A maker of long welded frames needs a lifting and turning positioner. Today its welders work overhead, or wait for a crane whenever a frame has to be turned. The machine must take a frame set down by overhead crane, push it square against a datum, raise it and turn it over, so that every seam can be welded from above. Loose brackets beside one corner must be held down for tacking.

Frames are bolted down through existing M24 holes: two rows 1,600 mm apart along the frame, each with six holes 250 mm apart, the first 273 mm from the frame's datum edge. The welding shop is dusty and full of spatter. Its concrete floor may be drilled, and the supply is 380 V three-phase. The work must stay up and in position if power fails. Lowering must stop if the work meets an obstacle. Welding current must not pass through bearings. Any drive overhead needs fixed, guarded access.

| Item | Target or limit |
|---|---|
| Yearly volume | 6 |
| Work | 10 t |
| Its centre of gravity | up to 180 mm off the turning axis, 700 mm off mid-length |
| Frame size | up to 4.1 m long, 1.60 to 1.65 m wide, 200 to 270 mm deep |
| Lift | 2,000 mm, at 0.6 m/min or more |
| Turning | one full turn, at 0.8 rpm or more |
| Underside of work, lowest | 1.2 m above the floor at most |
| Duty | ten lifts and turns a shift |
| Room, with work turning and access gates open | 8.7 x 4.2 m, 6.4 m high |
| Mass without work | 14 t at most |
| Welding return | 500 A at each end |
| Guard rails | 1,100 mm high (ISO 14122-3) |

**Design reasoning**

**What ten tonnes does at one end**

The work weighs 98 kN. I allow 3.6 t for a cradle to carry it, pinned at points 5,060 mm apart. With the work 700 mm off the middle, one end carries 98.1 x 3,230 / 5,060 + 17.7 = 80 kN. A head carriage of about 1.25 t brings its lift to 93 kN.

Turning takes 98.1 x 0.18 = 17.7 kN m. The cradle, with its centre perhaps 150 mm off the axis, adds 5.3, which makes 23 kN m.

A frame 240 mm deep balances if its underside lies 120 mm below the axis, so I put the work face there. The axis travels from 1,170 to 3,170 mm above the floor.

**Two columns and an open top**

| Choice | Taken | Alternative | Why it loses |
|---|---|---|---|
| Support | column at each end | one column | 133 kN x 3.15 m over side rollers 0.88 m apart is 476 kN a roller, against 57 |
| Top | open | bridge between columns | blocks the crane |
| Lift | two screws | hydraulic cylinders | an 86 mm bore at 160 bar is enough, but holding and levelling then hang on valves and seals |
| Lift power | plain motors | counterweights | about 10 t more breaks the 14 t limit |
| Column | welded box, 320 x 500 | HEB 500 beam | with centred work at full height the pair lean in 11 mm, more than the cradle's 10 mm float; the boxes lean 3 |
| Turning axis | 550 mm in front of the columns | in line with them | reducer and motor would need the column's place; it moves out 0.53 m and side rollers see 105 kN |

The axis in front costs an overhang of 420 mm from the screw. Fore-and-aft bending in the column is 80 x 0.8 + 27.5 = 92 kN m, and sideways bending is 50 kN m. Through a hand hole, its weakest section, that gives about 47 MPa before the carriage's own weight.

**Climbing without dropping**

Each screw is Tr100 x 12, hung from a thrust bearing at the column's head. A 7.5 kW motor drives it through a 25:1 worm reducer:

- 49.4 N m x 25 x 0.8 = 988 N m. At 28% efficiency that lifts 145 kN, against 93 needed.
- 1,450 / 25 x 12 mm = 0.70 m/min.
- From rest, with friction of 0.15 in the nut and the worm 55% efficient, 93 kN asks 63 N m of the 74 available at peak.

The poor efficiency is the price of a thread that locks itself, and ten lifts a shift can bear it. A spring brake is the second hold, and an unloaded safety nut follows the load nut.

The carriage only rests on its nut. If the cradle meets something, the nut runs on alone, a switch sees it leave, and the screw isn't forced up.

Four side rollers resist tilting toward the cradle, with 80.3 x 0.62 / 0.88 = 57 kN on one from the cradle and work alone. Contact pressure on the way is then about 1,150 MPa, so the ways are hardened. Four main rollers take the overhang, and bronze pads opposite them take any reversal. Eccentric pins set every roller.

**Turning round an open centre**

Each end turns on a crossed-roller slewing ring with a 630 mm raceway. It takes both the load and its 27 kN m tilting moment, and leaves the middle free for a hollow spindle.

At the head, a 3 kW motor, a 224:1 reducer and a 17/78 gear pair give 29.8 x 224 x 4.59 x 0.9, or just over 27.5 kN m, at 0.93 rpm. The reducer delivers 6.0 kN m of its 10, and 8.9 at peak. This train doesn't lock itself, and if a single brake failed the work would swing. So the motor has two: one of 80 N m, which holds 80 x 1,028 = 82 kN m at the cradle, and behind it one of 40 N m, against the load's 23,000 / 1,028 = 22. Each has its own relay, and the drive tests each alone at the start of a shift.

The clamp motor's cable and the cradle's earth pass through the head spindle and twist there, which limits roll to 185 degrees each way. Two 300 A brushes at each end carry welding return from a copper ring to sockets in that end's base.

**A cradle that doesn't tie the columns together**

Heat and unequal lifts would load the rings if the cradle were rigidly fixed. One head pin locates it, and the other three slide 10 mm each way in slots. At the head, a slotted ear's pin can carry 40 + 27.5 / 0.36 = 116 kN on flat flanks. The contact pressure is again near 1,150 MPa, so these two ears are 450 HB wear steel.

The cradle's beams are boxes 304 x 320 mm. The worse one takes about 80 kN m, or 57 MPa.

**Squaring and holding the frame**

Sliding 10 t on dry steel takes about 44 kN. A 3 kW screw jack pushes with 65 kN and closes on widths of 1,481 to 1,681 mm against a back rail. Hand screws hold the edges, and a raking one holds corner brackets on a pad, against a stop welded to the beam's end. They only line the work up. Twelve M24 screws in two tapped strips hold it for turning.

**Six machines a year: plate, bar and bought drives**

No casting patterns or press tools are worth making.

| Pieces | Material | Process and what it asks |
|---|---|---|
| Bases, columns, cradle | S355 | sawn flats and sections, thermally cut plate, welded; most threads cut afterwards |
| Guide ways | C45 | milled, hardened all round, straightened, ground |
| Carriages, faceplates | S355 | flame-cut; ring seats cut after welding |
| Housings, caps, spindles | C45 | turned |
| Pinion | 42CrMo4 | turned, broached, teeth milled, hardened |
| Cradle pins; bushes | 42CrMo4; phosphor bronze | turned |
| Railings, ladders, hoods | mostly S235 | sawn, bent, laser-cut |
| Brush holders | phenolic laminate | milled |

We can't face a column this long. A jig holds the ways straight in 5 mm of steel-filled epoxy, and their screws are tightened once it has cured.

Motors, reducers, jack, lift screws, rings, rollers, encoders and switches are bought.

**Cables, erection and grease**

Cables run from a box on the left base, through a floor conduit to the right one, and up inside the columns. Hanging loops feed the carriages.

Bases are anchored first. Then come columns, ways, screws, carriages, lift drives, platforms and roll heads, and last the cradle and its clamps. The lift drives sit on railed platforms under hoods with doors. Rollers, rings, load nuts and pins have grease nipples.

**Check against the brief**

| Target | Verdict |
|---|---|
| 10 t | drives met; welds, and the cradle on edge, to be tested at 12.5 t |
| Centre of gravity | met: 23 of 27.5 kN m; 93 of 145 kN |
| Frame size | fits: 4,550 mm clear between ears, clamps open to 304 mm; but missed for setting down by crane with the back rail's clamps in place |
| M24 pattern | met: the first thread is 273 mm from the back rail's face |
| Corner brackets | met: the raking clamp presses them down with 2 kN. Its 25 degree lean pushes them with 2 x tan 25 = 0.93 kN, against 2 x 0.45 = 0.90 kN of friction, so they bear on a stop that stands 15 mm above the pad, short ones through a packing piece. The whole push bends it with 930 x 38 / 3,330 = 11 MPa; the hold is to be tested |
| Lift and speed | met: 2,000 mm, 0.70 m/min, slower near each end |
| Turn and speed | met: 370 degrees, 0.93 rpm, with the axis at 2,160 mm or higher |
| Lowest underside | met: 1,050 mm |
| Every seam from above | not met yet: turned over, the frame's middle is out of reach, and two cross members 200 mm wide and 52 mm of the far beam cover its underside. The back rail hides part of one side. The middle needs the platform extension described below. For the covered seams, the frame must be turned over by crane and rebolted underside up, as its holes lie on these cross members; the rail, now welded on, must be made removable |
| Duty | nut temperature to be tested; fatigue of the cradle's welds to be worked out |
| Room | met: 7.87 x 3.75 m, 5.82 m high, without the control cabinet and the wheeled platform, whose places the buyer has yet to agree |
| Mass | about 12 t by estimate; to be weighed |
| Welding return | brushes rated 600 A an end; heating, and stray current through the rings, to be tested |
| Guard rails | met only as drawn: railings 1,102 mm, the gates' top bar 1,100 mm. Welding tolerance can take both below the limit, so rails, posts, gate bosses and catches must all go higher |
| Power failure, obstacle | holds and switches provided; to be tested |
| Access to lift drives | fixed ladders with cages, and gates that fall shut; the cage's start is open, see below |
| Dust and spatter | covers on the lift screws, scrapers on the ways, sealed rings; their life is to be tested |
| Floor | eight M30 anchors a base; their hold in the concrete has to be worked out |
| 380 V, six a year | met; not costed |

Weak spots, and what must change before release. The model still lacks the swivelling clamp feet and the wheeled platform:

- A low cradle can't be turned. With its axis at 1,800 mm and the screws wound out, it would clear the floor by only 140 mm, which can crush someone. A turned cradle's axis therefore stays above 1,800 - 140 + 500 = 2,160 mm. Each column has two pairs of height switches for this, 360 mm apart, as the upper pair loses sight of the carriage in the lowest travel. A turned frame's top is then at least 2,160 + 120 = 2,280 mm up, so a bought wheeled platform comes with the machine. The cradle's beams, now uppermost, reach 2,160 + 470 = 2,630 mm, and the welders must lean over them. A railed deck 1,500 mm high leaves the beams' tops 1,130 mm and the frame's 780 mm above their feet. The cradle's middle lies 1,150 mm in from a beam's outer face, beyond an arm's reach, so the platform needs a railed extension over the beams. It has to be worked out, and the reach from it is to be tested. The platform is rolled clear before every lift and turn.
- The two clamps on the back rail overhang the work and leave the crane a gap of 1,532 mm. Both must be unbolted before a frame is set down. They need feet that swivel them behind the rail's face, which frees 1,681 mm; how these lock has to be worked out.
- The 57 kN roller load has to be confirmed with the roller's maker.
- The ladder cage starts 2.97 m up. ISO 14122-4 allows 3.0 m, but local rules may still find it too high.

design.py (build123d, millimetres) builds the pieces and their assembly, and ends with product, the parts list, where each made piece names the folder of its shop programs. Its other words: bodies: what moves as one, the first standing still; joins: how the copies of a body hold; joints: a tree, each at 0 in the pose drawn; stops: copies that meet at the end of a range; loops: pins that close a linkage; couples: gears, screws, belts and cables; springs: their two ends; cables: drawn only; order: each copy with the way it comes from, and how far; show: about six seconds of the product at work; stands: false if it is held, hung or bolted down; mounted: what a wall, door or bench holds; carries: the load of its use; yearly: how many are made in a year; spec: the ratings, loads, sizes and flows of such a product; drives: what moves each axis; tools: tool points with their payload; tolerances: datums, sizes and fits that matter, by piece. Part 1 of 6:

FILE: design.py
"""Two-column lifting and turning positioner for long weldments: 10 t, 2,000 mm lift, a full turn of roll.

Each column has its own sizes u (outward from its middle), y (back from its front wall) and z (up from the floor).
On a roll head, w runs along the roll axis from the head plate toward the cradle.
"""

import math

from build123d import *


LEFT, RIGHT = SIDES = (-1, 1)
COLUMN_X = 3150  # half the distance between the columns
LIFT_RANGE = (-430, 1570)  # from buffer to buffer
ROLL_RANGE = (-185, 185)  # the clamp motor's cable twists in the spindle
TURN_LIFT = 560  # below it the cradle stays level: with its screws wound out it swings 1,660 about its axis, and must clear the floor by 500
ROLL_Y, ROLL_Z = -550, 1600
PAYLOAD_KG = 10000

# Metric fasteners
PITCH = {4: 0.7, 6: 1, 8: 1.25, 10: 1.5, 12: 1.75, 16: 2, 20: 2.5, 24: 3, 30: 3.5}
CLEAR = {4: 4.5, 6: 6.6, 8: 9, 10: 11, 12: 13.5, 16: 17.5, 20: 22, 24: 25}
HEXAGON = {6: (10, 4), 8: (13, 5.3), 10: (16, 6.4), 12: (18, 7.5), 16: (24, 10), 20: (30, 12.5), 24: (36, 15)}  # ISO 4017: flats, height
SOCKET = {4: (7, 3), 8: (13, 6), 12: (18, 10), 16: (24, 14), 20: (30, 17)}  # ISO 4762: head, key
SHOULDER = {10: (8, 13, 6.25, 2.8, 16, 7), 20: (16, 22, 13.23, 4.8, 30, 14)}  # ISO 7379: thread, neck and head, each with its length
NIPPLE_FLATS, GREASE_NIPPLE_D, SMALL_NIPPLE_D, NIPPLE_PITCH = {8: 9, 10: 11}, 10, 8, 1  # DIN 71412 A
NIPPLE_TAP_DEPTH, GREASE_HOLE_D = 8, 4
SMALL_LEG = 10  # of the fillet welds beside the roller pins and the roll reducer
TOOLING_D = 6.6  # holes that hold a plate down while it is bored
SHIM_T = 2  # nominal; each shim is picked at assembly to take up what welding has left
SHRINK = 0.1  # interference of the bushes and earth rings

# Base
BASE_W, BASE_D, BASE_H = 1040, 1250, 480
BASE_U, BASE_Y = 80, 175  # its middle
BASE_FRONT, BASE_INNER = BASE_Y - BASE_D / 2, BASE_U - BASE_W / 2
SOLE_T, SOLE_RIM, BASE_WALL, BASE_TOP_T = 25, 105, 20, 40
BASE_WALL_H = BASE_H - SOLE_T - BASE_TOP_T
BASE_RIBS_Y = (0, 480)  # under the column's front and back walls
SOLE_WINDOWS = ((-390, 280), (75, 320), (465, 140))  # middle and depth
ANCHOR_D, ANCHOR_HOLE = 30, 36
ANCHORS = [(i * a, j * b) for a, b in ((570, 450), (380, 675)) for i in SIDES for j in SIDES]
LEVELLERS = [(i * 570, j * 600) for i in SIDES for j in SIDES]
BASE_GUSSET, BASE_GUSSETS_U = (90, 390), [u + k * 60 for u, _ in ANCHORS[4::2] for k in SIDES]  # a pair at each front and rear anchor
CONDUIT_D, CONDUIT_WALL, CONDUIT_Z, CONDUIT_MOUTH = 76.1, 3.2, 85, 72
CONDUIT_FLANGE_T, CONDUIT_BOLTS = 8, [(-75, 0), (75, 0)]
CONDUIT_L = 2 * (COLUMN_X + BASE_INNER - CONDUIT_FLANGE_T)
SADDLE, SADDLE_TOP, SADDLES_X = (160, 70, 10), 90, [CONDUIT_L * k / 4 for k in (-1, 0, 1)]  # stand the conduit on the floor

# Column: a welded box whose front wall has a lip on each side for the ways
COLUMN_W, COLUMN_D, COLUMN_WALL, COLUMN_LIP = 300, 500, 20, 10
FOOT_W, FOOT_Y, FOOT_T = 600, (-260, 660), 40
COLUMN_Z0, COLUMN_Z1 = BASE_H + FOOT_T, 3880
COLUMN_L = COLUMN_Z1 - COLUMN_Z0
DIAPHRAGMS_Z, DIAPHRAGM_T = [1150 + 600 * k for k in range(5)], 12
CABLE_WAY, CABLE_WAY_D = (0, 250), 140
BACK_SEAM_Z = DIAPHRAGMS_Z[1] + DIAPHRAGM_T / 2  # the back wall is butt-welded over a diaphragm
HAND_HOLE, HAND_HOLES_Z = (160, 220, 60), (960, 1450, 2100, 3250)  # in the back wall, one at each group of glands
HAND_COVER, HAND_COVER_SCREWS = (220, 280, 4), [(i * 92, j * 122) for i in SIDES for j in SIDES]
FOOT_BOLTS = [(i * u, y) for i in SIDES for u, y in ((255, -210), (255, -60), (255, 155), (255, 225), (255, 415), (255, 610), (60, 610), (150, -215))]
FOOT_DOWELS, DOWEL_D, DOWEL_SEAT_D, DOWEL_L = [(-255, -140), (255, 545)], 20, 19.97, 70
GUSSET_T = 15
FOOT_GUSSET, FOOT_GUSSETS_Y, REAR_GUSSET_U = (140, 380), (355, 460), 125
CROWN_W, CROWN_Y, CROWN_T = 440, (-330, 530), 40
BRACKET_H, BRACKETS_Y = 300, (30, 455)
BUFFER_D, BUFFER_H, BUFFER_PLATE, BUFFER_STUD = 75, 50, 3, 37
LOW_BUFFERS, HIGH_BUFFER = [(-165, -75), (165, -75)], (225, 185)
STOP_BLOCK = (120, 100, 40)

# Guide ways. The column is too long to be faced here: a setting jig holds each pair of ways straight and parallel in a bed of
# steel-filled epoxy, which takes up the wall's waves and the corner's seam; their screws are tightened once it has cured
WAY_T, WAY_W, WAY_L, WAY_Z0, BEDDING_T = 45, 90, 2990, 565, 5
WAY_U, WAY_Y = COLUMN_W / 2 + BEDDING_T + WAY_T, (COLUMN_WALL + BEDDING_T, COLUMN_WALL + BEDDING_T + WAY_W)
WAY_SCREW_Y, WAY_SCREWS = 90, [70 + 150 * k for k in range(20)]
COUNTERBORE_D, COUNTERBORE_H, COUNTERBORE_R = 26, 18, 0.5  # DIN 974 for M16

# Platform, hood and ladder
PLATFORM_U, DECK_W, DECK_Y, DECK_T = 150, 1260, (-420, 820), 15
DECK_Z = COLUMN_Z1 + CROWN_T + DECK_T
RAIL_D, RAIL_WALL, RAIL_BEND, RAILS_H = 33.7, 3.2, 100, (590, 1085)
RAIL_HALF_W, RAIL_Y, RAIL_GAP = 600, (-400, 800), 500  # inside the rails
POST_W, POST_T, POST_L = 40, 25, 1090
POST_FOOT, POST_BOLTS = (140, 60, 12), [(-50, 0), (50, 0)]
SIDE_POST_Y, REAR_POST_U = 250, 390
TOE_BOARD, TOE_BEND = (6, 100), 30  # round the standing room behind the hood
GATE_BAR, GATE_BARS_H, GATE_LINK_AT, GATE_END = (30, 15), (590, 1085), 600, 25  # two linked bars that fall shut across the ladder's head
GATE_PIN, GATE_HOLE, GATE_BOSS = (10, 16), 10.1, (25, 15)
GATE_CATCH, GATE_CATCH_FLOOR, GATE_CATCH_HORN, GATE_PLAY = (48, 80, 10), 25, 4, 2
HOOD_W, HOOD_Y, HOOD_H, HOOD_T, HOOD_BEND, HOOD_LIP = 1090, (-340, 420), 690, 2, 3, 36
HOOD_D = HOOD_Y[1] - HOOD_Y[0]
HOOD_SCREWS, HOOD_SCREW_OUT = (-330, 0, 330), 22
HOOD_NOTCH = (POST_FOOT[0] + 20, 8)  # in the lip, round the side post's foot
DOORWAY, DOORWAY_Z, DOOR_RIM = (760, 500, 20), 320, 30  # in the back wall, to the nipple, reducer and encoder
DOOR_GRIP, DOOR_GRIPS = (100, 28), [(-220, 170), (220, 170)]
CLINCH_HOLE = 8.75  # for a self-clinching nut M6
VENT, VENTS_Z = (260, 10), [180 + 25 * k for k in range(8)]
HANDLE_D, HANDLE_W, HANDLE_H, HANDLE_BEND = 16, 130, 90, 30
HANDLES = [(-300, -280), (300, 280)]
LADDER_W, LADDER_Y, LADDER_Z0, STILE = 400, 830, 30, (60, 10)
STILE_L = 5000
RUNG_D, RUNGS_Z = 25, [290 + 280 * k for k in range(14)]
HOOP, HOOP_R, HOOP_KNEE, HOOPS_Z = (60, 6), 350, 30, (3000, 3740, 4370, 5000)  # radii of the middle line
HOOP_LEG_U = LADDER_W / 2 + STILE[1] + HOOP[1] / 2
HOOP_FLARE = math.degrees(math.acos((HOOP_LEG_U + HOOP_KNEE) / (HOOP_R + HOOP_KNEE)))
CAGE_Y = LADDER_Y + STILE[0] + (HOOP_R + HOOP_KNEE) * math.sin(math.radians(HOOP_FLARE))
STRAP, STRAP_ANGLES = (30, 6), [90 + 50 * k for k in range(-2, 3)]
STRAP_L = HOOPS_Z[-1] - HOOPS_Z[0] + HOOP[0]
LADDER_BRACKET, LADDER_BOLTS = (LADDER_W + 2 * STILE[1], 100, 10), [(-140, -75), (140, -75)]

# Lift screw Tr100 x 12 and its bearings
SCREW_Y, SCREW_D, SCREW_LEAD = -130, 100, 12
LAND_D, JOURNAL_D, NECK_D, DRIVE_D, STUB_D = 90, 80, 60, 50, 12
BALL_BEARING = (80, 125, 22)  # 6016
THRUST_BEARING = (80, 170, 54)  # 29416 E
SHAFT_WASHER_H = 36
LOCK_NUT, BACKING_RING = (80, 110, 32), (130, 12)  # M80 x 2; the ring gives the shaft washer its abutment
BEARING_FLOAT = 3  # each way, for the outer ring of the upper ball bearing, so that it takes no thrust
LAND_SEAL, NECK_SEAL = (90, 110, 12), (60, 80, 8)  # DIN 3760
PILOT_H, LID_T, LID_TAP_DEPTH = 4, 20, 24
TOP_BEARING_Z = PILOT_H + BEARING_FLOAT  # in the thrust housing
SEAL_PLATE_D, SEAL_PLATE_PCD, FOOT_HOUSING_H = 190, 160, 50
FOOT_BEARING_Z = COLUMN_Z0 + 20
HOUSING_H, HOUSING_D, HOUSING_SPIGOT, HOUSING_FLANGE, HOUSING_FLANGE_T = 170, 220, 240, 330, 30
HOUSING_PCD, CAP_PCD, THRUST_SEAT, NIPPLE_Z = 290, 196, 60, 135
LOCK_NUT_Z = COLUMN_Z1 + THRUST_SEAT + THRUST_BEARING[2] + BACKING_RING[1]
CAP_Z = COLUMN_Z1 + HOUSING_H
SCREW_Z0, THREAD_Z = COLUMN_Z0 + 10, (600, 3850)
KEY, KEY_SUNK = (14, 9, 140), 5.5  # DIN 6885 A
NUT_D, NUT_FLANGE_D, NUT_FLANGE_T, NUT_BODY_H, NUT_SEAT_Z = 140, 230, 50, 160, 1700
# The carriage only rests on its nut, by a ring that slides under the fork and rocks on the nut's ball shoulder. Four shoulder screws, loose in
# ring and fork, keep the nut from turning. If the cradle is set down on something, the nut runs on alone and the screw isn't forced up.
SEAT_T, SEAT_GAP, SEAT_BORE, SEAT_BALL_R, SEAT_ANGLE, SEAT_RISE = 25, 3, 146, 152, 30, 5  # cone on ball, as in DIN 6319
NUT_SCREW, NUT_SCREW_HOLE, NUT_SCREWS = (20, 100), 24, [(i * 93, j * 34) for i in SIDES for j in SIDES]
NUT_Z = NUT_SEAT_Z - SEAT_T - SEAT_GAP  # top of its flange
SAFETY_NUT_H, SAFETY_COLLAR_T, WEAR_GAP, SAFETY_PINS = 150, 20, 5, [(-60, 0), (60, 0)]
SAFETY_NUT_Z = NUT_Z - NUT_FLANGE_T - WEAR_GAP - SAFETY_NUT_H
COVER_BORE, COVER_D, COVER_TURNS = 104, 115, 16
UPPER_COVER_Z = (NUT_Z + NUT_BODY_H, COLUMN_Z1 - LID_T)
LOWER_COVER_Z = (COLUMN_Z0 + FOOT_HOUSING_H + LID_T, SAFETY_NUT_Z)

# Lift drive
STOOL_LEG_D, STOOL_LEG_L, STOOL_T = 45, 143, 20
STOOL_Z = DECK_Z + STOOL_LEG_L + SHIM_T
STOOL_LEGS = [(i * u, y) for i in SIDES for u, y in ((190, -110), (100, 265))]
LIFT_RATIO, WORM_OFFSET, WORM_D = 25, 150, 60
REDUCER_H, REDUCER_D, REDUCER_PCD, REDUCER_FACE = 180, 300, 215, 186
REDUCER_Z = STOOL_Z + STOOL_T + REDUCER_H / 2
ENCODER_PLATE_T = 5
ENCODER_Z = REDUCER_Z + REDUCER_H / 2 + ENCODER_PLATE_T
ENCODER_D, ENCODER_H, ENCODER_WING_T, ENCODER_SCREWS, ENCODER_GRIP = 58, 65, 2, [(-38, 0), (38, 0)], 28
HUB_D, HUB_SCREW_Z, HUB_SCREW_L = 24, 12, 5

# Motors: IEC frames 132S and 132M, flange B5
MOTOR_FLANGE, MOTOR_FLANGE_T, MOTOR_PCD, MOTOR_SPIGOT, MOTOR_SPIGOT_H = 300, 14, 265, 230, 4
MOTOR_SHAFT, MOTOR_SHAFT_L, MOTOR_KEY = 38, 80, (10, 3, 70)
MOTOR_D, MOTOR_FINS_Z, MOTOR_L, BRAKE_D, BRAKE_L = 258, (-282, -63), 385, 165, 66
MOTOR_BOX, MOTOR_BOX_TOP, MOTOR_BOX_Z, MOTOR_ENTRY_Y = 120, 188, -138, 155
FRAME_S, FRAME_M = 0, 40  # what each adds to these lengths

# Carriage
CHEEK_U, CHEEK_T, CHEEK_BACK, CHEEK_Z = 205, 40, 245, (1130, 1870)
CHEEK_OUT = CHEEK_U + CHEEK_T
SHELF_Z, SHELF_T, SHELF_BACK, SHELF_NOTCH = 1000, 30, -20, 200
SHELF_TOP = SHELF_Z + SHELF_T
HEAD_SHELF, TAIL_SHELF = (290, -1090), (260, -680)  # outer edge and front edge
FRONT_Y, FRONT_T, SHOULDER_Z, ARCH_Z = -260, 30, 1940, 2030
NUT_WINDOW, NUT_WINDOW_Z = (240, 110), 1640
GAUGE_WINDOW, GAUGE_WINDOW_Z = (170, 70), 1485
FORK_T, FORK_BACK = 50, -30
WEB, WEB_Z = (360, 520, 20), 1850
RIB_Y, RIB_OUT, RIB_END = 64, 325, 70
ROLLER = (50, 110, 32)  # NUTR 50110
MAIN_PINS = [(WAY_Y[0] - ROLLER[1] / 2, 1190), (WAY_Y[1] + ROLLER[1] / 2, 1790)]  # front and rear, (y, z)
SIDE_PIN_U, SIDE_PINS_Z = WAY_U + ROLLER[1] / 2, (1060, 1940)
PIN_SEAT_D, PIN_SEAT_L, PIN_FLANGE_D, PIN_FLANGE_T, PIN_PCD, PIN_THROW = 60, 45, 104, 10, 84, 1.5
PIN_STEPS, PIN_SCREW_ANGLE = 22, 45  # with two pairs of tapped holes, a vernier: one step moves the roller 0.2 at most
PIN_GREASE_AT = (PIN_THROW + 18.5, 0)
ROLLER_CAP_D, ROLLER_CAP_T, ROLLER_CAP_BOSS = 58, 5, (25, 10)  # thin, to pass the column's lip
PAD, PAD_PLAY, PAD_BOLTS = (100, 40, 40), 0.3, [(-30, 0), (30, 0)]
PADS = [(WAY_Y[0] - PAD_PLAY - PAD[1] / 2, 1810), (WAY_Y[1] + PAD_PLAY + PAD[1] / 2, 1200)]
SCRAPER_T, SCRAPER_GAP, SCRAPER_RIM, SCRAPER_SCREWS_U, SCRAPER_TAP_DEPTH = 5, 0.5, 16, (222, 250), 18

# Roll heads
MODULE, RING_TEETH, PINION_TEETH, BACKLASH = 10, 78, 17, 0.3
CENTRES, PINION_ANGLE = MODULE * (RING_TEETH + PINION_TEETH) / 2, 225
PINION_AT = (CENTRES * math.cos(math.radians(PINION_ANGLE)), CENTRES * math.sin(math.radians(PINION_ANGLE)))
PINION_W, PINION_SEAT = 70, 3
SPLINES, PINION_BORE, SPLINE_D, SPLINE_W, SPLINE_R = 10, 82, 92, 12, 0.6  # ISO 14, 10 x 82 x 92, centred on the bore
END_PLATE_D, END_PLATE_T, END_PLATE_BOLTS = 110, 12, [(0, -20), (0, 20)]
RING_BORE, RACE_D, RING_D, RING_H, RING_STEP, RING_SEAT = 528, 630, 732, 80, 10, 3  # slewing ring 630
INNER_PCD, OUTER_PCD, RING_BOLTS = 564, 696, 24
RING_PORT_D, RING_PORT_ANGLES = 6, (45, 135, 270)  # in the inner ring's face, greased through the plate that carries it
KEY_HOLE_D, KEY_HOLE_AT = 25, (INNER_PCD / 2, 0)  # in the faceplate: it is rolled over each screw of the inner ring to tighten it
HEAD_PLATE_R, PINION_BOSS_R = 455, 160
GUARD_R, GUARD_NOSE_R, GUARD_H, GUARD_T, GUARD_SEAM = 412, 112, 105, 3, 1
GUARD_TAB, GUARD_SCREW_OUT, GUARD_TAB_ANGLES = (36, 40, 5), 22, (-60, 10, 80, 150)
HATCH, HATCHWAY, HATCH_SCREWS = (280, 90, GUARD_T), (230, 64, 10), [(i * 128, j * 30) for i in SIDES for j in SIDES]  # to grease the teeth
FACEPLATE_D, FACEPLATE_T = 760, 50
FACEPLATE_W = RING_H - 2 * RING_SEAT + FACEPLATE_T  # its front
ROLL_RATIO, BEVEL_RATIO, HELICAL_RATIO = 224, 2, 3.5  # the rest is in two planetary stages
ROLL_MOTOR_W, LAYSHAFT_DROP, ROLL_CASE_W, ROLL_CASE_R = -430, 134, (-275, -CHEEK_T - SMALL_LEG - 5), 180
ROLL_FEET = [(i * 140, w) for i in SIDES for w in (-230, -110)]
ROLL_PILOT_D, ROLL_PILOT_L = 150, 30  # in the head plate: it fixes the gears' centres and takes the tooth force
CAM_SWITCH_D, CAM_SWITCH_UP, SIGHT_COVER_D, SIGHT_COVER_DOWN = 220, 175, 160, 125
SPINDLE_D, SPINDLE_BORE, SPINDLE_FLANGE_D, SPINDLE_FLANGE_T, SPINDLE_PCD, SPINDLE_END = 100, 50, 170, 15, 136, -105
EARTH_RING, BRUSH_W = (90, 140, 54), -78
BRUSH, BRUSH_L, BRUSH_LEAD_D = (32, 40), 40, 18
POCKET, POCKET_R = (BRUSH[0] + 0.3, BRUSH[1] + 0.3), 7
BRUSH_SPRING, BRUSH_COILS = (30, 2.5, 30, 42), 5  # outside, wire, fitted and free length
HOLDER, HOLDER_R, HOLDER_SCREWS = (90, 76, 75), 75, [(-33, 40), (33, 40)]
HOLDER_BORE_L = EARTH_RING[1] / 2 + BRUSH_L + BRUSH_SPRING[2] - HOLDER_R

# Cradle; y and z from the roll axis
CRADLE_L, CRADLE_W, DECK_DROP = 5240, 2300, 150
BEAM_H, BEAM_FLANGE_W, BEAM_T, BEAM_CAP_T = 320, 280, 12, 10
BEAM_W, BEAM_L = BEAM_FLANGE_W + 2 * BEAM_T, CRADLE_L - 2 * BEAM_CAP_T
BEAM_Y, MEMBER_L = (CRADLE_W - BEAM_W) / 2, CRADLE_W - 2 * BEAM_W
BEAM_DIAPHRAGMS_X = [800 * k for k in range(-3, 4)]
VENT_D = 12  # every closed hollow is vented for welding
END_MEMBER, END_MEMBER_X = (300, 320, 12), 2460
CROSS_MEMBER, CROSS_MEMBERS_X = (200, 200, 10), (-800, 800)
# The work, or its jig, is bolted to two strips with twelve M24 screws before it is turned over; the clamps only line it up.
FIXTURE_STRIP, FIXTURE_HOLES = (120, 1500, 30), [(0, 250 * k - 625) for k in range(6)]
CRADLE_PIN_D, CRADLE_PIN_X, CRADLE_PIN_L, PIN_GROOVE_D, TAIL_FLOAT = 80, 2530, 180, 60, 10
LUG_T, LUG_Y, LUG_R, LUG_Z, BUSH_D = 50, 180, 90, (-130, 230), 95
LUG_REACH = COLUMN_X - CHEEK_OUT - FACEPLATE_W - CRADLE_PIN_X
LUG_TOOLING = [(100, -60), (100, 80), (210, -80), (210, 160)]
EAR_T, EAR_R, EAR_CROWN = 40, 80, 105  # its top runs level from over the pin to past the tie
# Each ear straddles the end member, and its legs are welded down both side walls, which carry the load.
EAR_SHOULDER, EAR_TOE, EAR_ROOT_GAP = (35, 20), (15, -160), 1  # a leg's corners, out from the wall and up from the deck
WASHER_D, WASHER_T, WASHER_PLAY, EAR_GAP = 130, 4, 0.5, 3  # on its side, the cradle hangs by the washers, which are picked to suit
EARS_Y = (LUG_Y - LUG_T / 2 - WASHER_T - WASHER_PLAY - EAR_T, LUG_Y + LUG_T / 2 + EAR_GAP)  # inner faces of the inner and the outer ear
TIE_T, TIE_X = 20, CRADLE_PIN_X - 70  # braces the inner ears over their whole height; its outer face
EAR_TOOLING = [(-110, -115), (20, -115)]
KEEPER, KEEPER_SCREWS = (110, 50, 10), [(-35, -62), (35, -62)]  # axle holder after DIN 15058
BACK_RAIL, BACK_RAIL_X = (200, 120, 12), (-2370, 2600)
RAIL_STOOL, RAIL_STOOL_H, RAIL_STOOLS_X = (200, 140, 10), 110, (-2240, -250, 650, 1550, 2450)
RAIL_TOP = RAIL_STOOL_H + BACK_RAIL[1] - DECK_DROP
REST_PAD, REST_PAD_SCREWS = (260, 200, FIXTURE_STRIP[2]), [(-80, 0), (80, 0)]
REST_PADS = [(-2510, 90), (-2230, 0), (1650, 0)]  # x and turn; the raking clamp shuts on the first
PAD_STOP = (200, 90, 10)  # on the near beam's end: it stands 15 above the first pad, just under the raking clamp's shoe
CABLE_PIPE_END, CABLE_PIPE_DROP = -400, 410

# Hand clamps; x from the middle of the foot, z from its top
CLAMP_FOOT, CLAMP_BOLTS, CLAMP_T = (300, 180, 20), [(i * 120, j * 60) for i in SIDES for j in SIDES], 60
RAKING_X, POST_CLAMP_X, BRIDGE_X = -1980, -190, 2420
PEDESTAL_H = 330  # the raking clamp stands on the near beam, the others on the back rail
PEDESTAL_TOP = PEDESTAL_H + CLAMP_FOOT[2] - DECK_DROP
RAKING_HEAD, RAKING_ANGLE, RAKING_BOSS = (-310, 330), 25, (120, 100)
POST_CLAMP_H, POST_CLAMP_W, POST_ARM_Z, POST_REACH = 460, 110, (170, 280), -270
BRIDGE, BRIDGE_ARM_Z, BRIDGE_REACH = (270, 220), 100, -410
POST_SWING, BRIDGE_IN = 40, 170  # both bring their screws 70 past the rail's face, over the work
KNEE_W, KNEE_T, KNEE_HAUNCH, KNEES_X = 80, 40, 40, (-80, 80)
CLAMP_SCREW_D, RAKING_SCREW_L, LONG_SCREW_L, SHORT_SCREW_L, SCREW_PLAIN, SCREW_CHAMFER = 30, 830, 660, 440, 60, 2
RAKING_OUT, SCREW_TIP_Z = 400, 70  # where the screws stand
SHOE_D, SHOE_FACE_D, SHOE_T, SHOE_TAP_DEPTH = 60, 46, 16, 24  # its rim is a cone, which lies flat under the raking screw
HANDWHEEL_D, HANDWHEEL_T = 150, 12

# Side clamp: a geared screw jack on the near beam
JACK_X, JACK_PAD, JACK_BOLTS = 235, (420, 270, 25), [(i * 180, j * 95) for i in SIDES for j in SIDES]
JACK_AXIS_H, JACK_FOOT_T, JACK_W, JACK_D, JACK_TOP, JACK_FACE = 165, 25, 280, 240, 520, -215
JACK_LAYSHAFT, JACK_WORM, JACK_RATIO, JACK_LEAD = 240, 365, 10, 9
JACK_GLAND, JACK_GLAND_AT = (20, 10, 20), (-100, 480)  # of its end switches, on the inner face: outside, bore and length; x and z
RAM_D, RAM_STROKE, RAM_TAIL, RAM_TIP, RAM_COLLAR = 60, 200, -285, 170, (70, 15)
PRESSURE_PAD_D, PRESSURE_PAD_T, PRESSURE_PAD_SEAT = 160, 55, 10

# Electrics
SWITCH_D, SWITCH_L, SWITCH_GAP = 18, 70, 5  # inductive, M18 x 1
SWITCH_BRACKET, SWITCH_BRACKET_Y, SWITCH_APART = (110, 120, 10), 270, 56
# Of the pair at each end, one slows the lift 48 before the buffer and one cuts it 8 into it. The last pair sees the cheek below the turning height;
# in the lowest travel the cheek has passed it, and the second pair, 360 lower, sees it instead.
SWITCH_BRACKETS_Z = (720, CHEEK_Z[0] + TURN_LIFT + SWITCH_APART / 2 - 360, 3420, CHEEK_Z[0] + TURN_LIFT + SWITCH_APART / 2)
SWITCHES = [(CHEEK_U + CHEEK_T / 2 - COLUMN_W / 2, k * SWITCH_APART / 2) for k in SIDES]
SWITCH_SETTING = 10  # each way, in its slot
# Two switches that reach 8 on any metal look down on the safety nut's collar: one finds it when the load nut has worn by a quarter of the lead,
# the other loses it when the nuts run on down from under a carriage that has met something.
NUT_SWITCH_RANGE, NUT_RUN_OFF, NUT_SWITCHES = 8, 2, [(i * 40, SCREW_Y - 86) for i in SIDES]
WEAR_BRACKET, WEAR_BRACKET_Z, WEAR_BRACKET_RELIEF = (130, 68, 10), 1530, 152
STOP_BUTTON_AT, STOP_BUTTON_SCREWS, STOP_CABLE_D = (420, 1400), [(0, -44), (0, 44)], 14
STOP_POST, STOP_POST_H, STOP_POST_TOP, STOP_POST_AT = (60, 60, 4), 140, (80, 110, 8), (520, -370)  # on the base's front corner
LOOP_GLANDS = [(290, 2250 - 50 * k) for k in range(6)]
LIMIT_GLANDS = [(y, z + up * 180) for z, y, up in zip(SWITCH_BRACKETS_Z, (330, 330, 330, 280), (1, 1, -1, 1))]
GLAND_D, GLAND_H, TWIN_APART = 25, 30, 4
TIE_GLAND_D, TIE_GLAND_Z = 32, -40
SPINDLE_LEADS = ((14, -5), (9, 8))  # diameter and y of the clamp motor's cable and of the cradle's earth lead
STRAP_LUG, EARTH_LUG = (13, 24, 4.5, 16.5, 11.5, 55), (8.4, 14, 2.5, 8.5, 5.5, 36)  # DIN 46235: hole, palm's width and thickness, barrel, bore, length
STRAPS_Y, STRAP_ENDS_Z = (-55, 55), (-100, 240)  # welding return straps from the ear tie to the faceplate, past the pins
EARTH_BOLT_AT = (50, 1000)  # inside the column's front wall, facing the lowest hand hole
CARRIAGE_EARTH_AT = (-45, 1400)  # on the outer cheek
CRADLE_EARTH_AT = (80, -55)  # inside the head's ear tie
JUNCTION_BOX, JUNCTION_BOX_AT, BOX_WALL, BOX_LUG_T = (200, 300, 130), (-185, 1450), 2, 4
BOX_INLETS, BOX_OUTLETS = [(31 * k, 100) for k in range(-2, 3)], [(21 * k, z) for z in (45, 95) for k in (-3, -1, 1, 3)]
MAIN_BOX, MAIN_BOX_Z, MAIN_BOX_WINDOW = (230, 400, 130), 235, (130, 220)
SOUNDER_Z, MAIN_SOCKETS_Z, EARTH_STUD_Z = 135, (78, 21, -36, -93), -145  # on its outer wall
RETURN_SOCKET_D, RETURN_SOCKET_TAIL, RETURN_SOCKETS = 30, 50, [(420, 290), (420, 190)]  # (y, z) in each base's outer wall

LOW = (Align.CENTER, Align.CENTER, Align.MIN)


# ---------------------------------------------------------------- features


def polar(r, degrees, centre=(0, 0)):
    return (centre[0] + r * math.cos(math.radians(degrees)), centre[1] + r * math.sin(math.radians(degrees)))


def bolt_circle(pcd, count, start=0, centre=(0, 0)):
    return [polar(pcd / 2, start + 360 * k / count, centre) for k in range(count)]


def shifted(points, dx, dy):
    return [(x + dx, y + dy) for x, y in points]


def about_axis(points):
    """(y, z) points of a carriage, measured from the roll axis."""
    return shifted(points, -ROLL_Y, -ROLL_Z)


def box_lugs(size):
    return [(i * (size[0] / 2 - 15), j * (size[1] / 2 + 14)) for i in SIDES for j in SIDES]


def holes(d, points):
    with Locations(*points):
        Circle(d / 2, mode=Mode.SUBTRACT)


def span(x0, x1, y0, y1, radius=0, mode=Mode.ADD):
    """A rectangle between its edges."""
    with Locations(((x0 + x1) / 2, (y0 + y1) / 2)):
        if radius:
            RectangleRounded(x1 - x0, y1 - y0, radius, mode=mode)
        else:
            Rectangle(x1 - x0, y1 - y0, mode=mode)


def outline(points, mode=Mode.ADD):
    turning = sum(a[0] * b[1] - a[1] * b[0] for a, b in zip(points, [*points[1:], points[0]]))
    Polygon(*(points if turning > 0 else points[::-1]), align=None, mode=mode)


def tangent(point, r, hand):
    """Where a line from the point touches a circle about the origin."""
    return polar(r, math.degrees(math.atan2(point[1], point[0]) + hand * math.acos(r / math.hypot(*point))))


def teardrop(r, nose_r, angle, mode=Mode.ADD):
    """Two circles, about the roll axis and the pinion, joined by their tangents."""
    nose, half = polar(CENTRES, angle), math.degrees(math.acos((r - nose_r) / CENTRES))
    a, b, c, d = polar(r, angle + half), polar(r, angle - half), polar(nose_r, angle - half, nose), polar(nose_r, angle + half, nose)
    with BuildSketch() as drop:
        with BuildLine():
            ThreePointArc(a, polar(r, angle + 180), b)
            Line(b, c)
            ThreePointArc(c, polar(nose_r, angle, nose), d)
            Line(d, a)
        make_face()
    add(drop.sketch, mode=mode)


def chamfered(profile):
    """The corners (r, z) of a profile given as (diameter, z) or (diameter, z, chamfer)."""
    corners, points = [Vector(p[0] / 2, p[1]) for p in profile], []
    for k, (given, corner) in enumerate(zip(profile, corners)):
        near = (corners[k - 1], corners[(k + 1) % len(corners)])
        points += [corner + (n - corner).normalized() * given[2] for n in near] if len(given) > 2 else [corner]
    return [(p.X, p.Y) for p in points]


def half_section(profile):
    with BuildSketch(Plane.XZ) as section:
        outline(chamfered(profile))
    return section.sketch


def ring_profile(bore, outside, height, edge=0.5):
    return [(bore, 0, edge), (outside, 0, edge), (outside, height, edge), (bore, height, edge)]


def round_bar(d, start, end, plane=Plane.XY, centres=((0, 0),), mode=Mode.ADD):
    """Bosses or bores square to a plane, between two heights above it."""
    with BuildSketch(plane.offset(start)) as circles:
        with Locations(*centres):
            Circle(d / 2)
    extrude(circles.sketch, amount=end - start, mode=mode)


def bore(d, start, end, plane=Plane.XY, centres=((0, 0),)):
    round_bar(d, start, end, plane, centres, Mode.SUBTRACT)


def hexagon(flats, start, end, mode=Mode.ADD):
    with BuildSketch(Plane.XY.offset(start)) as section:
        RegularPolygon(flats / 2, 6, major_radius=False)
    extrude(section.sketch, amount=end - start, mode=mode)


def grease_way(d, face, level, reach, centre=(0, 0)):
    """From a nipple's thread in an end face, along z to a cross hole that comes out toward +x."""
    way, core = math.copysign(1, level - face), d - NIPPLE_PITCH
    step, end = face + way * NIPPLE_TAP_DEPTH, level + way * GREASE_HOLE_D
    drilling = turned([(0, face), (d, face), (d, step), (core, step), (core, end), (0, end + way * 0.3 * core)])
    with Locations(centre):
        add(drilling, mode=Mode.SUBTRACT)
    bore(GREASE_HOLE_D, centre[0], reach, Plane.YZ, [(centre[1], level)])


def gear_radii(teeth):
    """Root, base and tip of involute teeth of 20 degrees."""
    pitch = MODULE * teeth / 2
    return pitch - 1.25 * MODULE, pitch * math.cos(math.radians(20)), pitch + MODULE


def half_gap(teeth, r):
    """Half the angle between two teeth at a radius, in degrees."""
    at_r, at_pitch = math.acos(min(gear_radii(teeth)[1] / r, 1)), math.radians(20)
    return math.degrees((math.pi / 2 + BACKLASH / MODULE) / teeth + math.tan(at_r) - at_r - math.tan(at_pitch) + at_pitch)


def gear_section(teeth, first_tooth=0):
    """Spur teeth; a root that lies below the base circle is fully rounded."""
    root, base, tip = gear_radii(teeth)
    start, step = max(base, root), 360 / teeth
    radii = [start + (tip - start) * (k / 5) ** 1.5 for k in range(6)]
    foot = root * math.tan(math.radians(45 + half_gap(teeth, base) / 2)) if root < base else root
    with BuildSketch() as section:
        with BuildLine():
            for gap in (first_tooth + step * (k + 0.5) for k in range(teeth)):
                before, after = ([polar(r, gap + hand * half_gap(teeth, r)) for r in (foot, *radii)] for hand in SIDES)
                for flank in (before, after):
                    Spline(*flank[1:])
                    if root < base:
                        Line(*flank[:2])
                ThreePointArc(before[0], polar(root, gap), after[0])
                ThreePointArc(after[-1], polar(tip, gap + step / 2), polar(tip, gap + step - half_gap(teeth, tip)))
        make_face()
    return section.sketch


def plate(size, *drilled):
    """A rectangular plate or flat bar about its middle, with (diameter, places) for each kind of hole."""
    with BuildPart() as flat:
        with BuildSketch():
            Rectangle(size[0], size[1])
            for d, points in drilled:
                holes(d, points)
        extrude(amount=size[2])
    return flat.part


def hollow_section(size, length):
    """EN 10210 rectangular hollow section along z."""
    w, h, wall = size
    with BuildPart() as tube:
        with BuildSketch():
            RectangleRounded(w, h, 2 * wall)
            RectangleRounded(w - 2 * wall, h - 2 * wall, wall, mode=Mode.SUBTRACT)
        extrude(amount=length)
    return tube.part


def turned(profile, *drilled):
    """A turned piece about z, with (diameter, places) for each kind of hole along it."""
    heights = [p[1] for p in profile]
    with BuildPart() as piece:
        revolve(half_section(profile), Axis.Z)
        for d, points in drilled:
            bore(d, min(heights), max(heights), centres=points)
    return piece.part


# ---------------------------------------------------------------- base

MAIN_BOX_LUGS = [(i * (MAIN_BOX[0] / 2 + 14), j * 175) for i in SIDES for j in SIDES]
LADDER_HOLES = shifted(LADDER_BOLTS, PLATFORM_U, LADDER_Y)
WALL_MID_Z = SOLE_T + BASE_WALL_H / 2


def make_base_sole():
    with BuildPart() as sole:
        with BuildSketch():
            RectangleRounded(BASE_W + 2 * SOLE_RIM, BASE_D + 2 * SOLE_RIM, 40)
            for y, depth in SOLE_WINDOWS:
                with Locations((0, y)):
                    RectangleRounded(BASE_W - 200, depth, 40, mode=Mode.SUBTRACT)
            holes(ANCHOR_HOLE, ANCHORS)
            holes(24, LEVELLERS)
        extrude(amount=SOLE_T)
    return sole.part


def make_base_outer_wall():
    with BuildPart() as wall:
        with BuildSketch():
            Rectangle(BASE_D - 2 * BASE_WALL, BASE_WALL_H)
            with Locations((CABLE_WAY[1] - BASE_Y, 0)):
                RectangleRounded(*HAND_HOLE, mode=Mode.SUBTRACT)
                holes(8, HAND_COVER_SCREWS)
            holes(RETURN_SOCKET_D, shifted(RETURN_SOCKETS, -BASE_Y, -WALL_MID_Z))
        extrude(amount=BASE_WALL)
    return wall.part


def make_base_inner_wall():
    mouth = (CABLE_WAY[1] - BASE_Y, CONDUIT_Z - WALL_MID_Z)
    return plate((BASE_D - 2 * BASE_WALL, BASE_WALL_H, BASE_WALL), (CONDUIT_MOUTH, [mouth]), (10, shifted(CONDUIT_BOLTS, *mouth)))


def make_base_end_wall():
    return plate((BASE_W, BASE_WALL_H, BASE_WALL))


def make_base_box_wall():
    with BuildPart() as wall:
        with BuildSketch():
            Rectangle(BASE_W, BASE_WALL_H)
            with Locations((0, MAIN_BOX_Z - WALL_MID_Z)):
                RectangleRounded(*MAIN_BOX_WINDOW, 20, mode=Mode.SUBTRACT)
                holes(8, MAIN_BOX_LUGS)
        extrude(amount=BASE_WALL)
    return wall.part


def make_base_rib():
    with BuildPart() as rib:
        with BuildSketch():
            Rectangle(BASE_W - 2 * BASE_WALL, BASE_WALL_H)
            RectangleRounded(360, 260, 60, mode=Mode.SUBTRACT)  # cable way
        extrude(amount=BASE_WALL)
    return rib.part


def make_base_top():
    with BuildPart() as top:
        with BuildSketch():
            with Locations((BASE_U, BASE_Y)):
                RectangleRounded(BASE_W + 20, BASE_D + 20, 15)
            holes(CABLE_WAY_D, [CABLE_WAY])
            holes(24, FOOT_BOLTS)
            holes(DOWEL_SEAT_D, FOOT_DOWELS)
            holes(12, LADDER_HOLES)
            holes(GLAND_D, [STOP_POST_AT])
        extrude(amount=BASE_TOP_T)
    return top.part


def gusset(reach, height):
    with BuildPart() as rib:
        with BuildSketch():
            outline([(20, 0), (reach, 0), (reach, 20), (20, height), (0, height), (0, 20)])
        extrude(amount=GUSSET_T)
    return rib.part


def make_base_gusset():
    return gusset(*BASE_GUSSET)


def make_stop_post():
    return hollow_section(STOP_POST, STOP_POST_H)


def make_stop_post_top():
    return plate(STOP_POST_TOP, (GLAND_D, [(0, 0)]), (4, STOP_BUTTON_SCREWS))


def make_floor_conduit():
    with BuildPart() as pipe:
        round_bar(CONDUIT_D, 0, CONDUIT_L)
        bore(CONDUIT_D - 2 * CONDUIT_WALL, 0, CONDUIT_L)
    return pipe.part


def make_conduit_flange():
    return plate((190, 100, CONDUIT_FLANGE_T), (70, [(0, 0)]), (CLEAR[10], CONDUIT_BOLTS))


def make_conduit_saddle():
    width, height, t = SADDLE
    with BuildPart() as saddle:
        with BuildSketch():
            outline([(-width / 2, 0), (width / 2, 0), (SADDLE_TOP / 2, height), (-SADDLE_TOP / 2, height)])
            holes(CONDUIT_D, [(0, CONDUIT_Z)])
        extrude(amount=t)
    return saddle.part


# ---------------------------------------------------------------- column

COLUMN_MID = (COLUMN_D / 2, (COLUMN_Z0 + COLUMN_Z1) / 2)
SIDE_WALL = (COLUMN_D - 2 * COLUMN_WALL, COLUMN_L, COLUMN_WALL)
WAY_HOLES = [(WAY_SCREW_Y, WAY_Z0 + z) for z in WAY_SCREWS]
SEAL_PLATE_SCREWS = bolt_circle(SEAL_PLATE_PCD, 4, 45)
HOUSING_BOLTS = bolt_circle(HOUSING_PCD, 4, 45)


def on_side_wall(points):
    return shifted(points, -COLUMN_MID[0], -COLUMN_MID[1])


def make_column_face():
    return plate((COLUMN_W + 2 * COLUMN_LIP, COLUMN_L, COLUMN_WALL), (8, shifted([EARTH_BOLT_AT], 0, -COLUMN_MID[1])))


def column_back(low, high):
    with BuildPart() as wall:
        with BuildSketch():
            span(-COLUMN_W / 2 - COLUMN_LIP, COLUMN_W / 2 + COLUMN_LIP, 0, high - low)
            with Locations(*[(0, z - low) for z in HAND_HOLES_Z if low < z < high]):
                RectangleRounded(*HAND_HOLE, mode=Mode.SUBTRACT)
                holes(8, HAND_COVER_SCREWS)
        extrude(amount=COLUMN_WALL)
    return wall.part


def make_lower_column_back():
    return column_back(COLUMN_Z0, BACK_SEAM_Z)


def make_upper_column_back():
    return column_back(BACK_SEAM_Z, COLUMN_Z1)


def make_hand_hole_cover():
    with BuildPart() as cover:
        with BuildSketch():
            RectangleRounded(*HAND_COVER[:2], 18)
            holes(CLEAR[8], HAND_COVER_SCREWS)
        extrude(amount=HAND_COVER[2])
    return cover.part


def make_column_inner_wall():
    return plate(SIDE_WALL, (16, on_side_wall(WAY_HOLES)))


def make_column_outer_wall():
    return plate(SIDE_WALL, (16, on_side_wall(WAY_HOLES)), (GLAND_D, on_side_wall([*LOOP_GLANDS, *LIMIT_GLANDS, STOP_BUTTON_AT])),
                 (4, on_side_wall(shifted(STOP_BUTTON_SCREWS, *STOP_BUTTON_AT))))


def make_column_diaphragm():
    with BuildPart() as diaphragm:
        with BuildSketch() as blank:
            Rectangle(COLUMN_W - 2 * COLUMN_WALL, COLUMN_D - 2 * COLUMN_WALL)
            chamfer(blank.vertices(), 25)  # the long seams pass here
            holes(CABLE_WAY_D, [(0, 0)])
        extrude(amount=DIAPHRAGM_T)
    return diaphragm.part


def make_column_foot():
    with BuildPart() as foot:
        with BuildSketch():
            span(-FOOT_W / 2, FOOT_W / 2, *FOOT_Y, radius=30)
            holes(CABLE_WAY_D, [CABLE_WAY])
            holes(CLEAR[24], FOOT_BOLTS)
            holes(DOWEL_D, FOOT_DOWELS)
            holes(12, LOW_BUFFERS)
            holes(8, shifted(SEAL_PLATE_SCREWS, 0, SCREW_Y))
        extrude(amount=FOOT_T)
    return foot.part


def make_foot_gusset():
    return gusset(*FOOT_GUSSET)


def make_column_crown():
    with BuildPart() as crown:
        with BuildSketch():
            span(-CROWN_W / 2, CROWN_W / 2, *CROWN_Y, radius=20)
            holes(HOUSING_SPIGOT + 2, [(0, SCREW_Y)])
            holes(CABLE_WAY_D, [CABLE_WAY])
            holes(16, shifted(HOUSING_BOLTS, 0, SCREW_Y))
        extrude(amount=CROWN_T)
    return crown.part


def deck_bracket(reach, crown):
    """From the column's wall out under the deck, notched for the crown."""
    with BuildPart() as bracket:
        with BuildSketch():
            outline([(0, -BRACKET_H), (20, -BRACKET_H), (reach, -20), (reach, 0), (crown, 0), (crown, -CROWN_T), (0, -CROWN_T)])
        extrude(amount=GUSSET_T)
    return bracket.part


def make_outer_bracket():
    return deck_bracket((DECK_W - COLUMN_W) / 2 + PLATFORM_U - 10, (CROWN_W - COLUMN_W) / 2 + 2)


def make_inner_bracket():
    return deck_bracket((DECK_W - COLUMN_W) / 2 - PLATFORM_U - 10, (CROWN_W - COLUMN_W) / 2 + 2)


def make_rear_bracket():
    return deck_bracket(LADDER_Y - LADDER_BRACKET[1] - COLUMN_D - 20, CROWN_Y[1] - COLUMN_D + 2)


def make_crown_gusset():
    """In line with a side wall, under the thrust housing."""
    return gusset(-CROWN_Y[0] - 20, BRACKET_H - CROWN_T)


def make_stop_block():
    with BuildPart() as block:
        with BuildSketch():
            span(0, STOP_BLOCK[0], -STOP_BLOCK[1] / 2, STOP_BLOCK[1] / 2)
            holes(12, [(HIGH_BUFFER[0] - COLUMN_W / 2, 0)])
        extrude(amount=STOP_BLOCK[2])
    return block.part


def make_switch_bracket():
    with BuildPart() as bracket:
        with BuildSketch() as blank:
            span(0, SWITCH_BRACKET[0], -SWITCH_BRACKET[1] / 2, SWITCH_BRACKET[1] / 2)
            fillet(blank.vertices().group_by(Axis.X)[-1], 10)
            with Locations(*SWITCHES):
                SlotCenterToCenter(2 * SWITCH_SETTING, SWITCH_D + 0.5, rotation=90, mode=Mode.SUBTRACT)
        extrude(amount=SWITCH_BRACKET[2])
    return bracket.part


WAY_BORES = [(z - WAY_L / 2, WAY_SCREW_Y - sum(WAY_Y) / 2) for z in WAY_SCREWS]


def make_guide_way():
    with BuildPart() as way:
        Box(WAY_L, WAY_W, WAY_T, align=LOW)
        with Locations(*[(x, y, WAY_T) for x, y in WAY_BORES]):
            CounterBoreHole(CLEAR[16] / 2, COUNTERBORE_D / 2, COUNTERBORE_H)
        fillet(way.edges().filter_by(GeomType.CIRCLE).group_by(Axis.Z)[1].group_by(SortBy.RADIUS)[-1], COUNTERBORE_R)
    return way.part


def make_way_bedding():
    """Lies on the column's side wall, and turns up along the lip."""
    with BuildPart() as bed:
        with BuildSketch(Plane.YZ):
            span(-WAY_W / 2 - BEDDING_T, WAY_W / 2, 0, BEDDING_T)
            span(-WAY_W / 2 - BEDDING_T, -WAY_W / 2, 0, COLUMN_LIP)
        extrude(amount=WAY_L / 2, both=True)
        bore(CLEAR[16], 0, BEDDING_T, centres=WAY_BORES)
    return bed.part


# ---------------------------------------------------------------- platform, hood and ladder

POST_IN = RAIL_HALF_W - POST_T / 2
POSTS = [(0, RAIL_Y[0] + POST_T / 2, 0), (-POST_IN, SIDE_POST_Y, 90), (POST_IN, SIDE_POST_Y, 90),
         (-REAR_POST_U, RAIL_Y[1] - POST_T / 2, 0), (REAR_POST_U, RAIL_Y[1] - POST_T / 2, 0)]
POST_HOLES = [polar(along, turn, (PLATFORM_U + u, y)) for u, y, turn in POSTS for along, _ in POST_BOLTS]
HOOD_HOLES = [(PLATFORM_U + i * (HOOD_W / 2 + HOOD_SCREW_OUT), sum(HOOD_Y) / 2 + y) for i in SIDES for y in HOOD_SCREWS]


def make_deck():
    with BuildPart() as deck:
        with BuildSketch():
            span(PLATFORM_U - DECK_W / 2, PLATFORM_U + DECK_W / 2, *DECK_Y, radius=40)
            holes(HOUSING_SPIGOT + 2, [(0, SCREW_Y)])
            holes(CABLE_WAY_D, [CABLE_WAY])
            holes(CLEAR[16], shifted(HOUSING_BOLTS, 0, SCREW_Y))
            holes(12, POST_HOLES + LADDER_HOLES)
            holes(8, HOOD_HOLES)
        extrude(amount=DECK_T)
    return deck.part


def bent_tube(corners, radius, d, wall=0):
    with BuildPart() as tube:
        with BuildLine() as path:
            FilletPolyline(*corners, radius=radius)
        with BuildSketch(Plane(corners[0], z_dir=Vector(corners[1]) - Vector(corners[0]))):
            Circle(d / 2)
            if wall:
                Circle(d / 2 - wall, mode=Mode.SUBTRACT)
        sweep(path=path.wire())
    return tube.part


RAIL_U, RAIL_V = RAIL_HALF_W + RAIL_D / 2, (RAIL_Y[1] - RAIL_Y[0] + RAIL_D) / 2
RAIL_PATH = [(-RAIL_GAP / 2, RAIL_V, 0), (-RAIL_U, RAIL_V, 0), (-RAIL_U, -RAIL_V, 0), (RAIL_U, -RAIL_V, 0), (RAIL_U, RAIL_V, 0), (RAIL_GAP / 2, RAIL_V, 0)]
HANDLE_PATH = [(HANDLE_W / 2, 0, 0), (HANDLE_W / 2, HANDLE_H, 0), (-HANDLE_W / 2, HANDLE_H, 0), (-HANDLE_W / 2, 0, 0)]


def make_guard_rail():
    return bent_tube(RAIL_PATH, RAIL_BEND, RAIL_D, RAIL_WALL)


TOE_U, TOE_Y = RAIL_HALF_W + TOE_BOARD[0] / 2, RAIL_Y[1] + TOE_BOARD[0] / 2
TOE_PATH = [(TOE_U, SIDE_POST_Y - POST_W / 2, 0), (TOE_U, TOE_Y, 0), (RAIL_GAP / 2, TOE_Y, 0)]


def make_toe_board():
    with BuildPart() as board:
        with BuildLine() as path:
            FilletPolyline(*TOE_PATH, radius=TOE_BEND)
        with BuildSketch(Plane(TOE_PATH[0], (1, 0, 0), (0, 1, 0))):
            Rectangle(*TOE_BOARD)
        sweep(path=path.wire())
    return board.part


def make_rail_post():
    return plate((POST_W, POST_T, POST_L))


def make_post_foot():
    return plate(POST_FOOT, (CLEAR[12], POST_BOLTS))


GATE_SPAN, GATE_RISE = 2 * REAR_POST_U, GATE_BARS_H[1] - GATE_BARS_H[0]
GATE_FLOAT = (GATE_PIN[1] - GATE_BAR[1]) / 2
GATE_OPEN = math.degrees(math.acos(GATE_BAR[0] / GATE_RISE))  # the bars meet short of upright, so they always fall back


def make_gate_boss():
    with BuildPart() as boss:
        round_bar(GATE_BOSS[0], 0, GATE_BOSS[1])
        bore(8, 0, GATE_BOSS[1])
    return boss.part


def make_gate_bar():
    return plate((GATE_SPAN + 2 * GATE_END, *GATE_BAR), (GATE_HOLE, [(-GATE_SPAN / 2, 0)]), (8, [(GATE_LINK_AT - GATE_SPAN / 2, 0)]))


def make_gate_link():
    return plate((GATE_BAR[0], GATE_RISE + GATE_BAR[0], GATE_BAR[1]), (GATE_HOLE, [(0, j * GATE_RISE / 2) for j in SIDES]))


def make_gate_catch():
    """A flared fork on the post's face (x = 0); the bar's middle lies at y = 0."""
    (reach, height, t), half = GATE_CATCH, GATE_BAR[0] / 2
    near, far, low = GATE_BOSS[1] - GATE_PLAY, GATE_BOSS[1] + GATE_PIN[1] + GATE_PLAY, -half - GATE_CATCH_FLOOR
    with BuildPart() as catch:
        with BuildSketch():
            span(0, reach, low, low + height)
            outline([(near, -half), (far, -half), (far, half), (reach - GATE_CATCH_HORN, low + height), (GATE_CATCH_HORN, low + height), (near, half)], Mode.SUBTRACT)
        extrude(amount=t)
    return catch.part


DOOR_SCREWS = [(i * (DOORWAY[0] / 2 - DOOR_RIM), j * (DOORWAY[1] + DOOR_RIM) / 2) for i in (-1, 0, 1) for j in SIDES]

def make_hood_shell():
    with BuildPart() as shell:
        with BuildSketch(Plane.YZ):
            span(-HOOD_D / 2, HOOD_D / 2, -HOOD_H, HOOD_H, radius=HOOD_BEND + HOOD_T)
            span(HOOD_T - HOOD_D / 2, HOOD_D / 2 - HOOD_T, HOOD_T - HOOD_H, HOOD_H - HOOD_T, radius=HOOD_BEND, mode=Mode.SUBTRACT)
            span(-HOOD_D, HOOD_D, -2 * HOOD_H, 0, mode=Mode.SUBTRACT)
        extrude(amount=HOOD_W / 2, both=True)
        with BuildSketch(Plane.XZ):
            with Locations((0, DOORWAY_Z)):
                RectangleRounded(*DOORWAY)
                with Locations(*DOOR_SCREWS):
                    Circle(CLINCH_HOLE / 2)
        extrude(amount=-HOOD_D, mode=Mode.SUBTRACT)
    return shell.part


def make_hood_door():
    with BuildPart() as door:
        with BuildSketch():
            RectangleRounded(DOORWAY[0] + 2 * DOOR_RIM, DOORWAY[1] + 2 * DOOR_RIM, DOORWAY[2])
            holes(CLEAR[6], DOOR_SCREWS)
            with Locations(*DOOR_GRIPS):
                SlotOverall(*DOOR_GRIP, mode=Mode.SUBTRACT)
        extrude(amount=HOOD_T)
    return door.part


HOOD_NOTCHES = [(i * (SIDE_POST_Y - sum(HOOD_Y) / 2), 0) for i in SIDES]


def make_hood_end():
    """Lies in XY with y up; its lip folds toward +z and stands on the deck."""
    with BuildPart() as end:
        with BuildSketch(Plane.YZ):
            span(0, 2 * HOOD_H, 0, 2 * HOOD_LIP, radius=HOOD_BEND + HOOD_T)
            span(HOOD_T, 3 * HOOD_H, HOOD_T, 3 * HOOD_LIP, radius=HOOD_BEND, mode=Mode.SUBTRACT)
            span(0, HOOD_H, 0, HOOD_LIP, mode=Mode.INTERSECT)
        extrude(amount=HOOD_D / 2, both=True)
        with BuildSketch():
            with Locations(*[(0, z) for z in VENTS_Z]):
                SlotOverall(*VENT)
        extrude(amount=HOOD_T, mode=Mode.SUBTRACT)
        with BuildSketch():
            with Locations(*HOOD_NOTCHES):
                Rectangle(HOOD_NOTCH[0], 2 * HOOD_NOTCH[1])
        extrude(amount=HOOD_LIP, mode=Mode.SUBTRACT)
        bore(CLEAR[8], -HOOD_T, 0, Plane.XZ, [(x, HOOD_SCREW_OUT) for x in HOOD_SCREWS])
    return end.part


def make_hood_handle():
    return bent_tube(HANDLE_PATH, HANDLE_BEND, HANDLE_D)


def make_ladder_stile():
    return plate((STILE[1], STILE[0], STILE_L))


def make_ladder_rung():
    with BuildPart() as rung:
        round_bar(RUNG_D, 0, LADDER_W)
    return rung.part


def make_cage_hoop():
    """Its legs lie along the stiles, from y = 0."""
    with BuildPart() as hoop:
        with BuildLine() as path:
            last = Line((HOOP_LEG_U, 0), (HOOP_LEG_U, STILE[0]))
            for radius, angle in ((HOOP_KNEE, -HOOP_FLARE), (HOOP_R, 180 + 2 * HOOP_FLARE), (HOOP_KNEE, -HOOP_FLARE)):
                last = JernArc(last @ 1, last % 1, radius, angle)
            Line(last @ 1, (-HOOP_LEG_U, 0))
        with BuildSketch(Plane.XZ):
            with Locations((HOOP_LEG_U, 0)):
                Rectangle(HOOP[1], HOOP[0])
        sweep(path=path.wire())
    return hoop.part


def make_cage_bar():
    return plate((STRAP[1], STRAP[0], STRAP_L))


def make_ladder_bracket():
    return plate(LADDER_BRACKET, (CLEAR[12], shifted(LADDER_BOLTS, 0, LADDER_BRACKET[1] / 2)))


# ---------------------------------------------------------------- lift screw's bearings and stool

FLANGE_Z = CROWN_T + DECK_T
THRUST_BORE = THRUST_BEARING[1] + 1  # the ball bearing centres the screw, so the thrust bearing's washer is free
CAP_SCREWS = bolt_circle(CAP_PCD, 4, 20)
TOP_SHOULDER_Z = TOP_BEARING_Z + BALL_BEARING[2] + BEARING_FLOAT
REDUCER_BOLTS = bolt_circle(REDUCER_PCD, 4, 45)

THRUST_HOUSING = [(BALL_BEARING[1], 0, 1), (HOUSING_SPIGOT, 0, 2), (HOUSING_SPIGOT, FLANGE_Z), (HOUSING_FLANGE, FLANGE_Z, 1),
                  (HOUSING_FLANGE, FLANGE_Z + HOUSING_FLANGE_T, 1), (HOUSING_D, FLANGE_Z + HOUSING_FLANGE_T), (HOUSING_D, HOUSING_H, 1),
                  (THRUST_BORE, HOUSING_H, 1), (THRUST_BORE, THRUST_SEAT), (116, THRUST_SEAT), (116, TOP_SHOULDER_Z), (BALL_BEARING[1], TOP_SHOULDER_Z)]
FOOT_HOUSING = [(116, 0, 1), (SEAL_PLATE_D, 0, 1), (SEAL_PLATE_D, FOOT_HOUSING_H, 1), (BALL_BEARING[1], FOOT_HOUSING_H, 1),
                (BALL_BEARING[1], FOOT_BEARING_Z - COLUMN_Z0 - 4), (116, FOOT_BEARING_Z - COLUMN_Z0 - 4)]
SPACER_SLEEVE = ring_profile(JOURNAL_D + 0.2, 92, THRUST_SEAT + THRUST_BEARING[2] - SHAFT_WASHER_H - TOP_BEARING_Z - BALL_BEARING[2])
BACKING_RING_PROFILE = ring_profile(JOURNAL_D + 0.2, *BACKING_RING)
SEAT_SLOPE, SEAT_TOUCH = math.tan(math.radians(SEAT_ANGLE)), polar(SEAT_BALL_R, 90 - SEAT_ANGLE)  # where the cone lies on the ball, from its centre
NUT_SEAT = [(2 * (SEAT_TOUCH[0] + SEAT_RISE / SEAT_SLOPE), 0), (NUT_FLANGE_D, 0, 1), (NUT_FLANGE_D, SEAT_T, 1), (SEAT_BORE, SEAT_T, 1),
            (SEAT_BORE, SEAT_RISE + (SEAT_TOUCH[0] - SEAT_BORE / 2) * SEAT_SLOPE)]
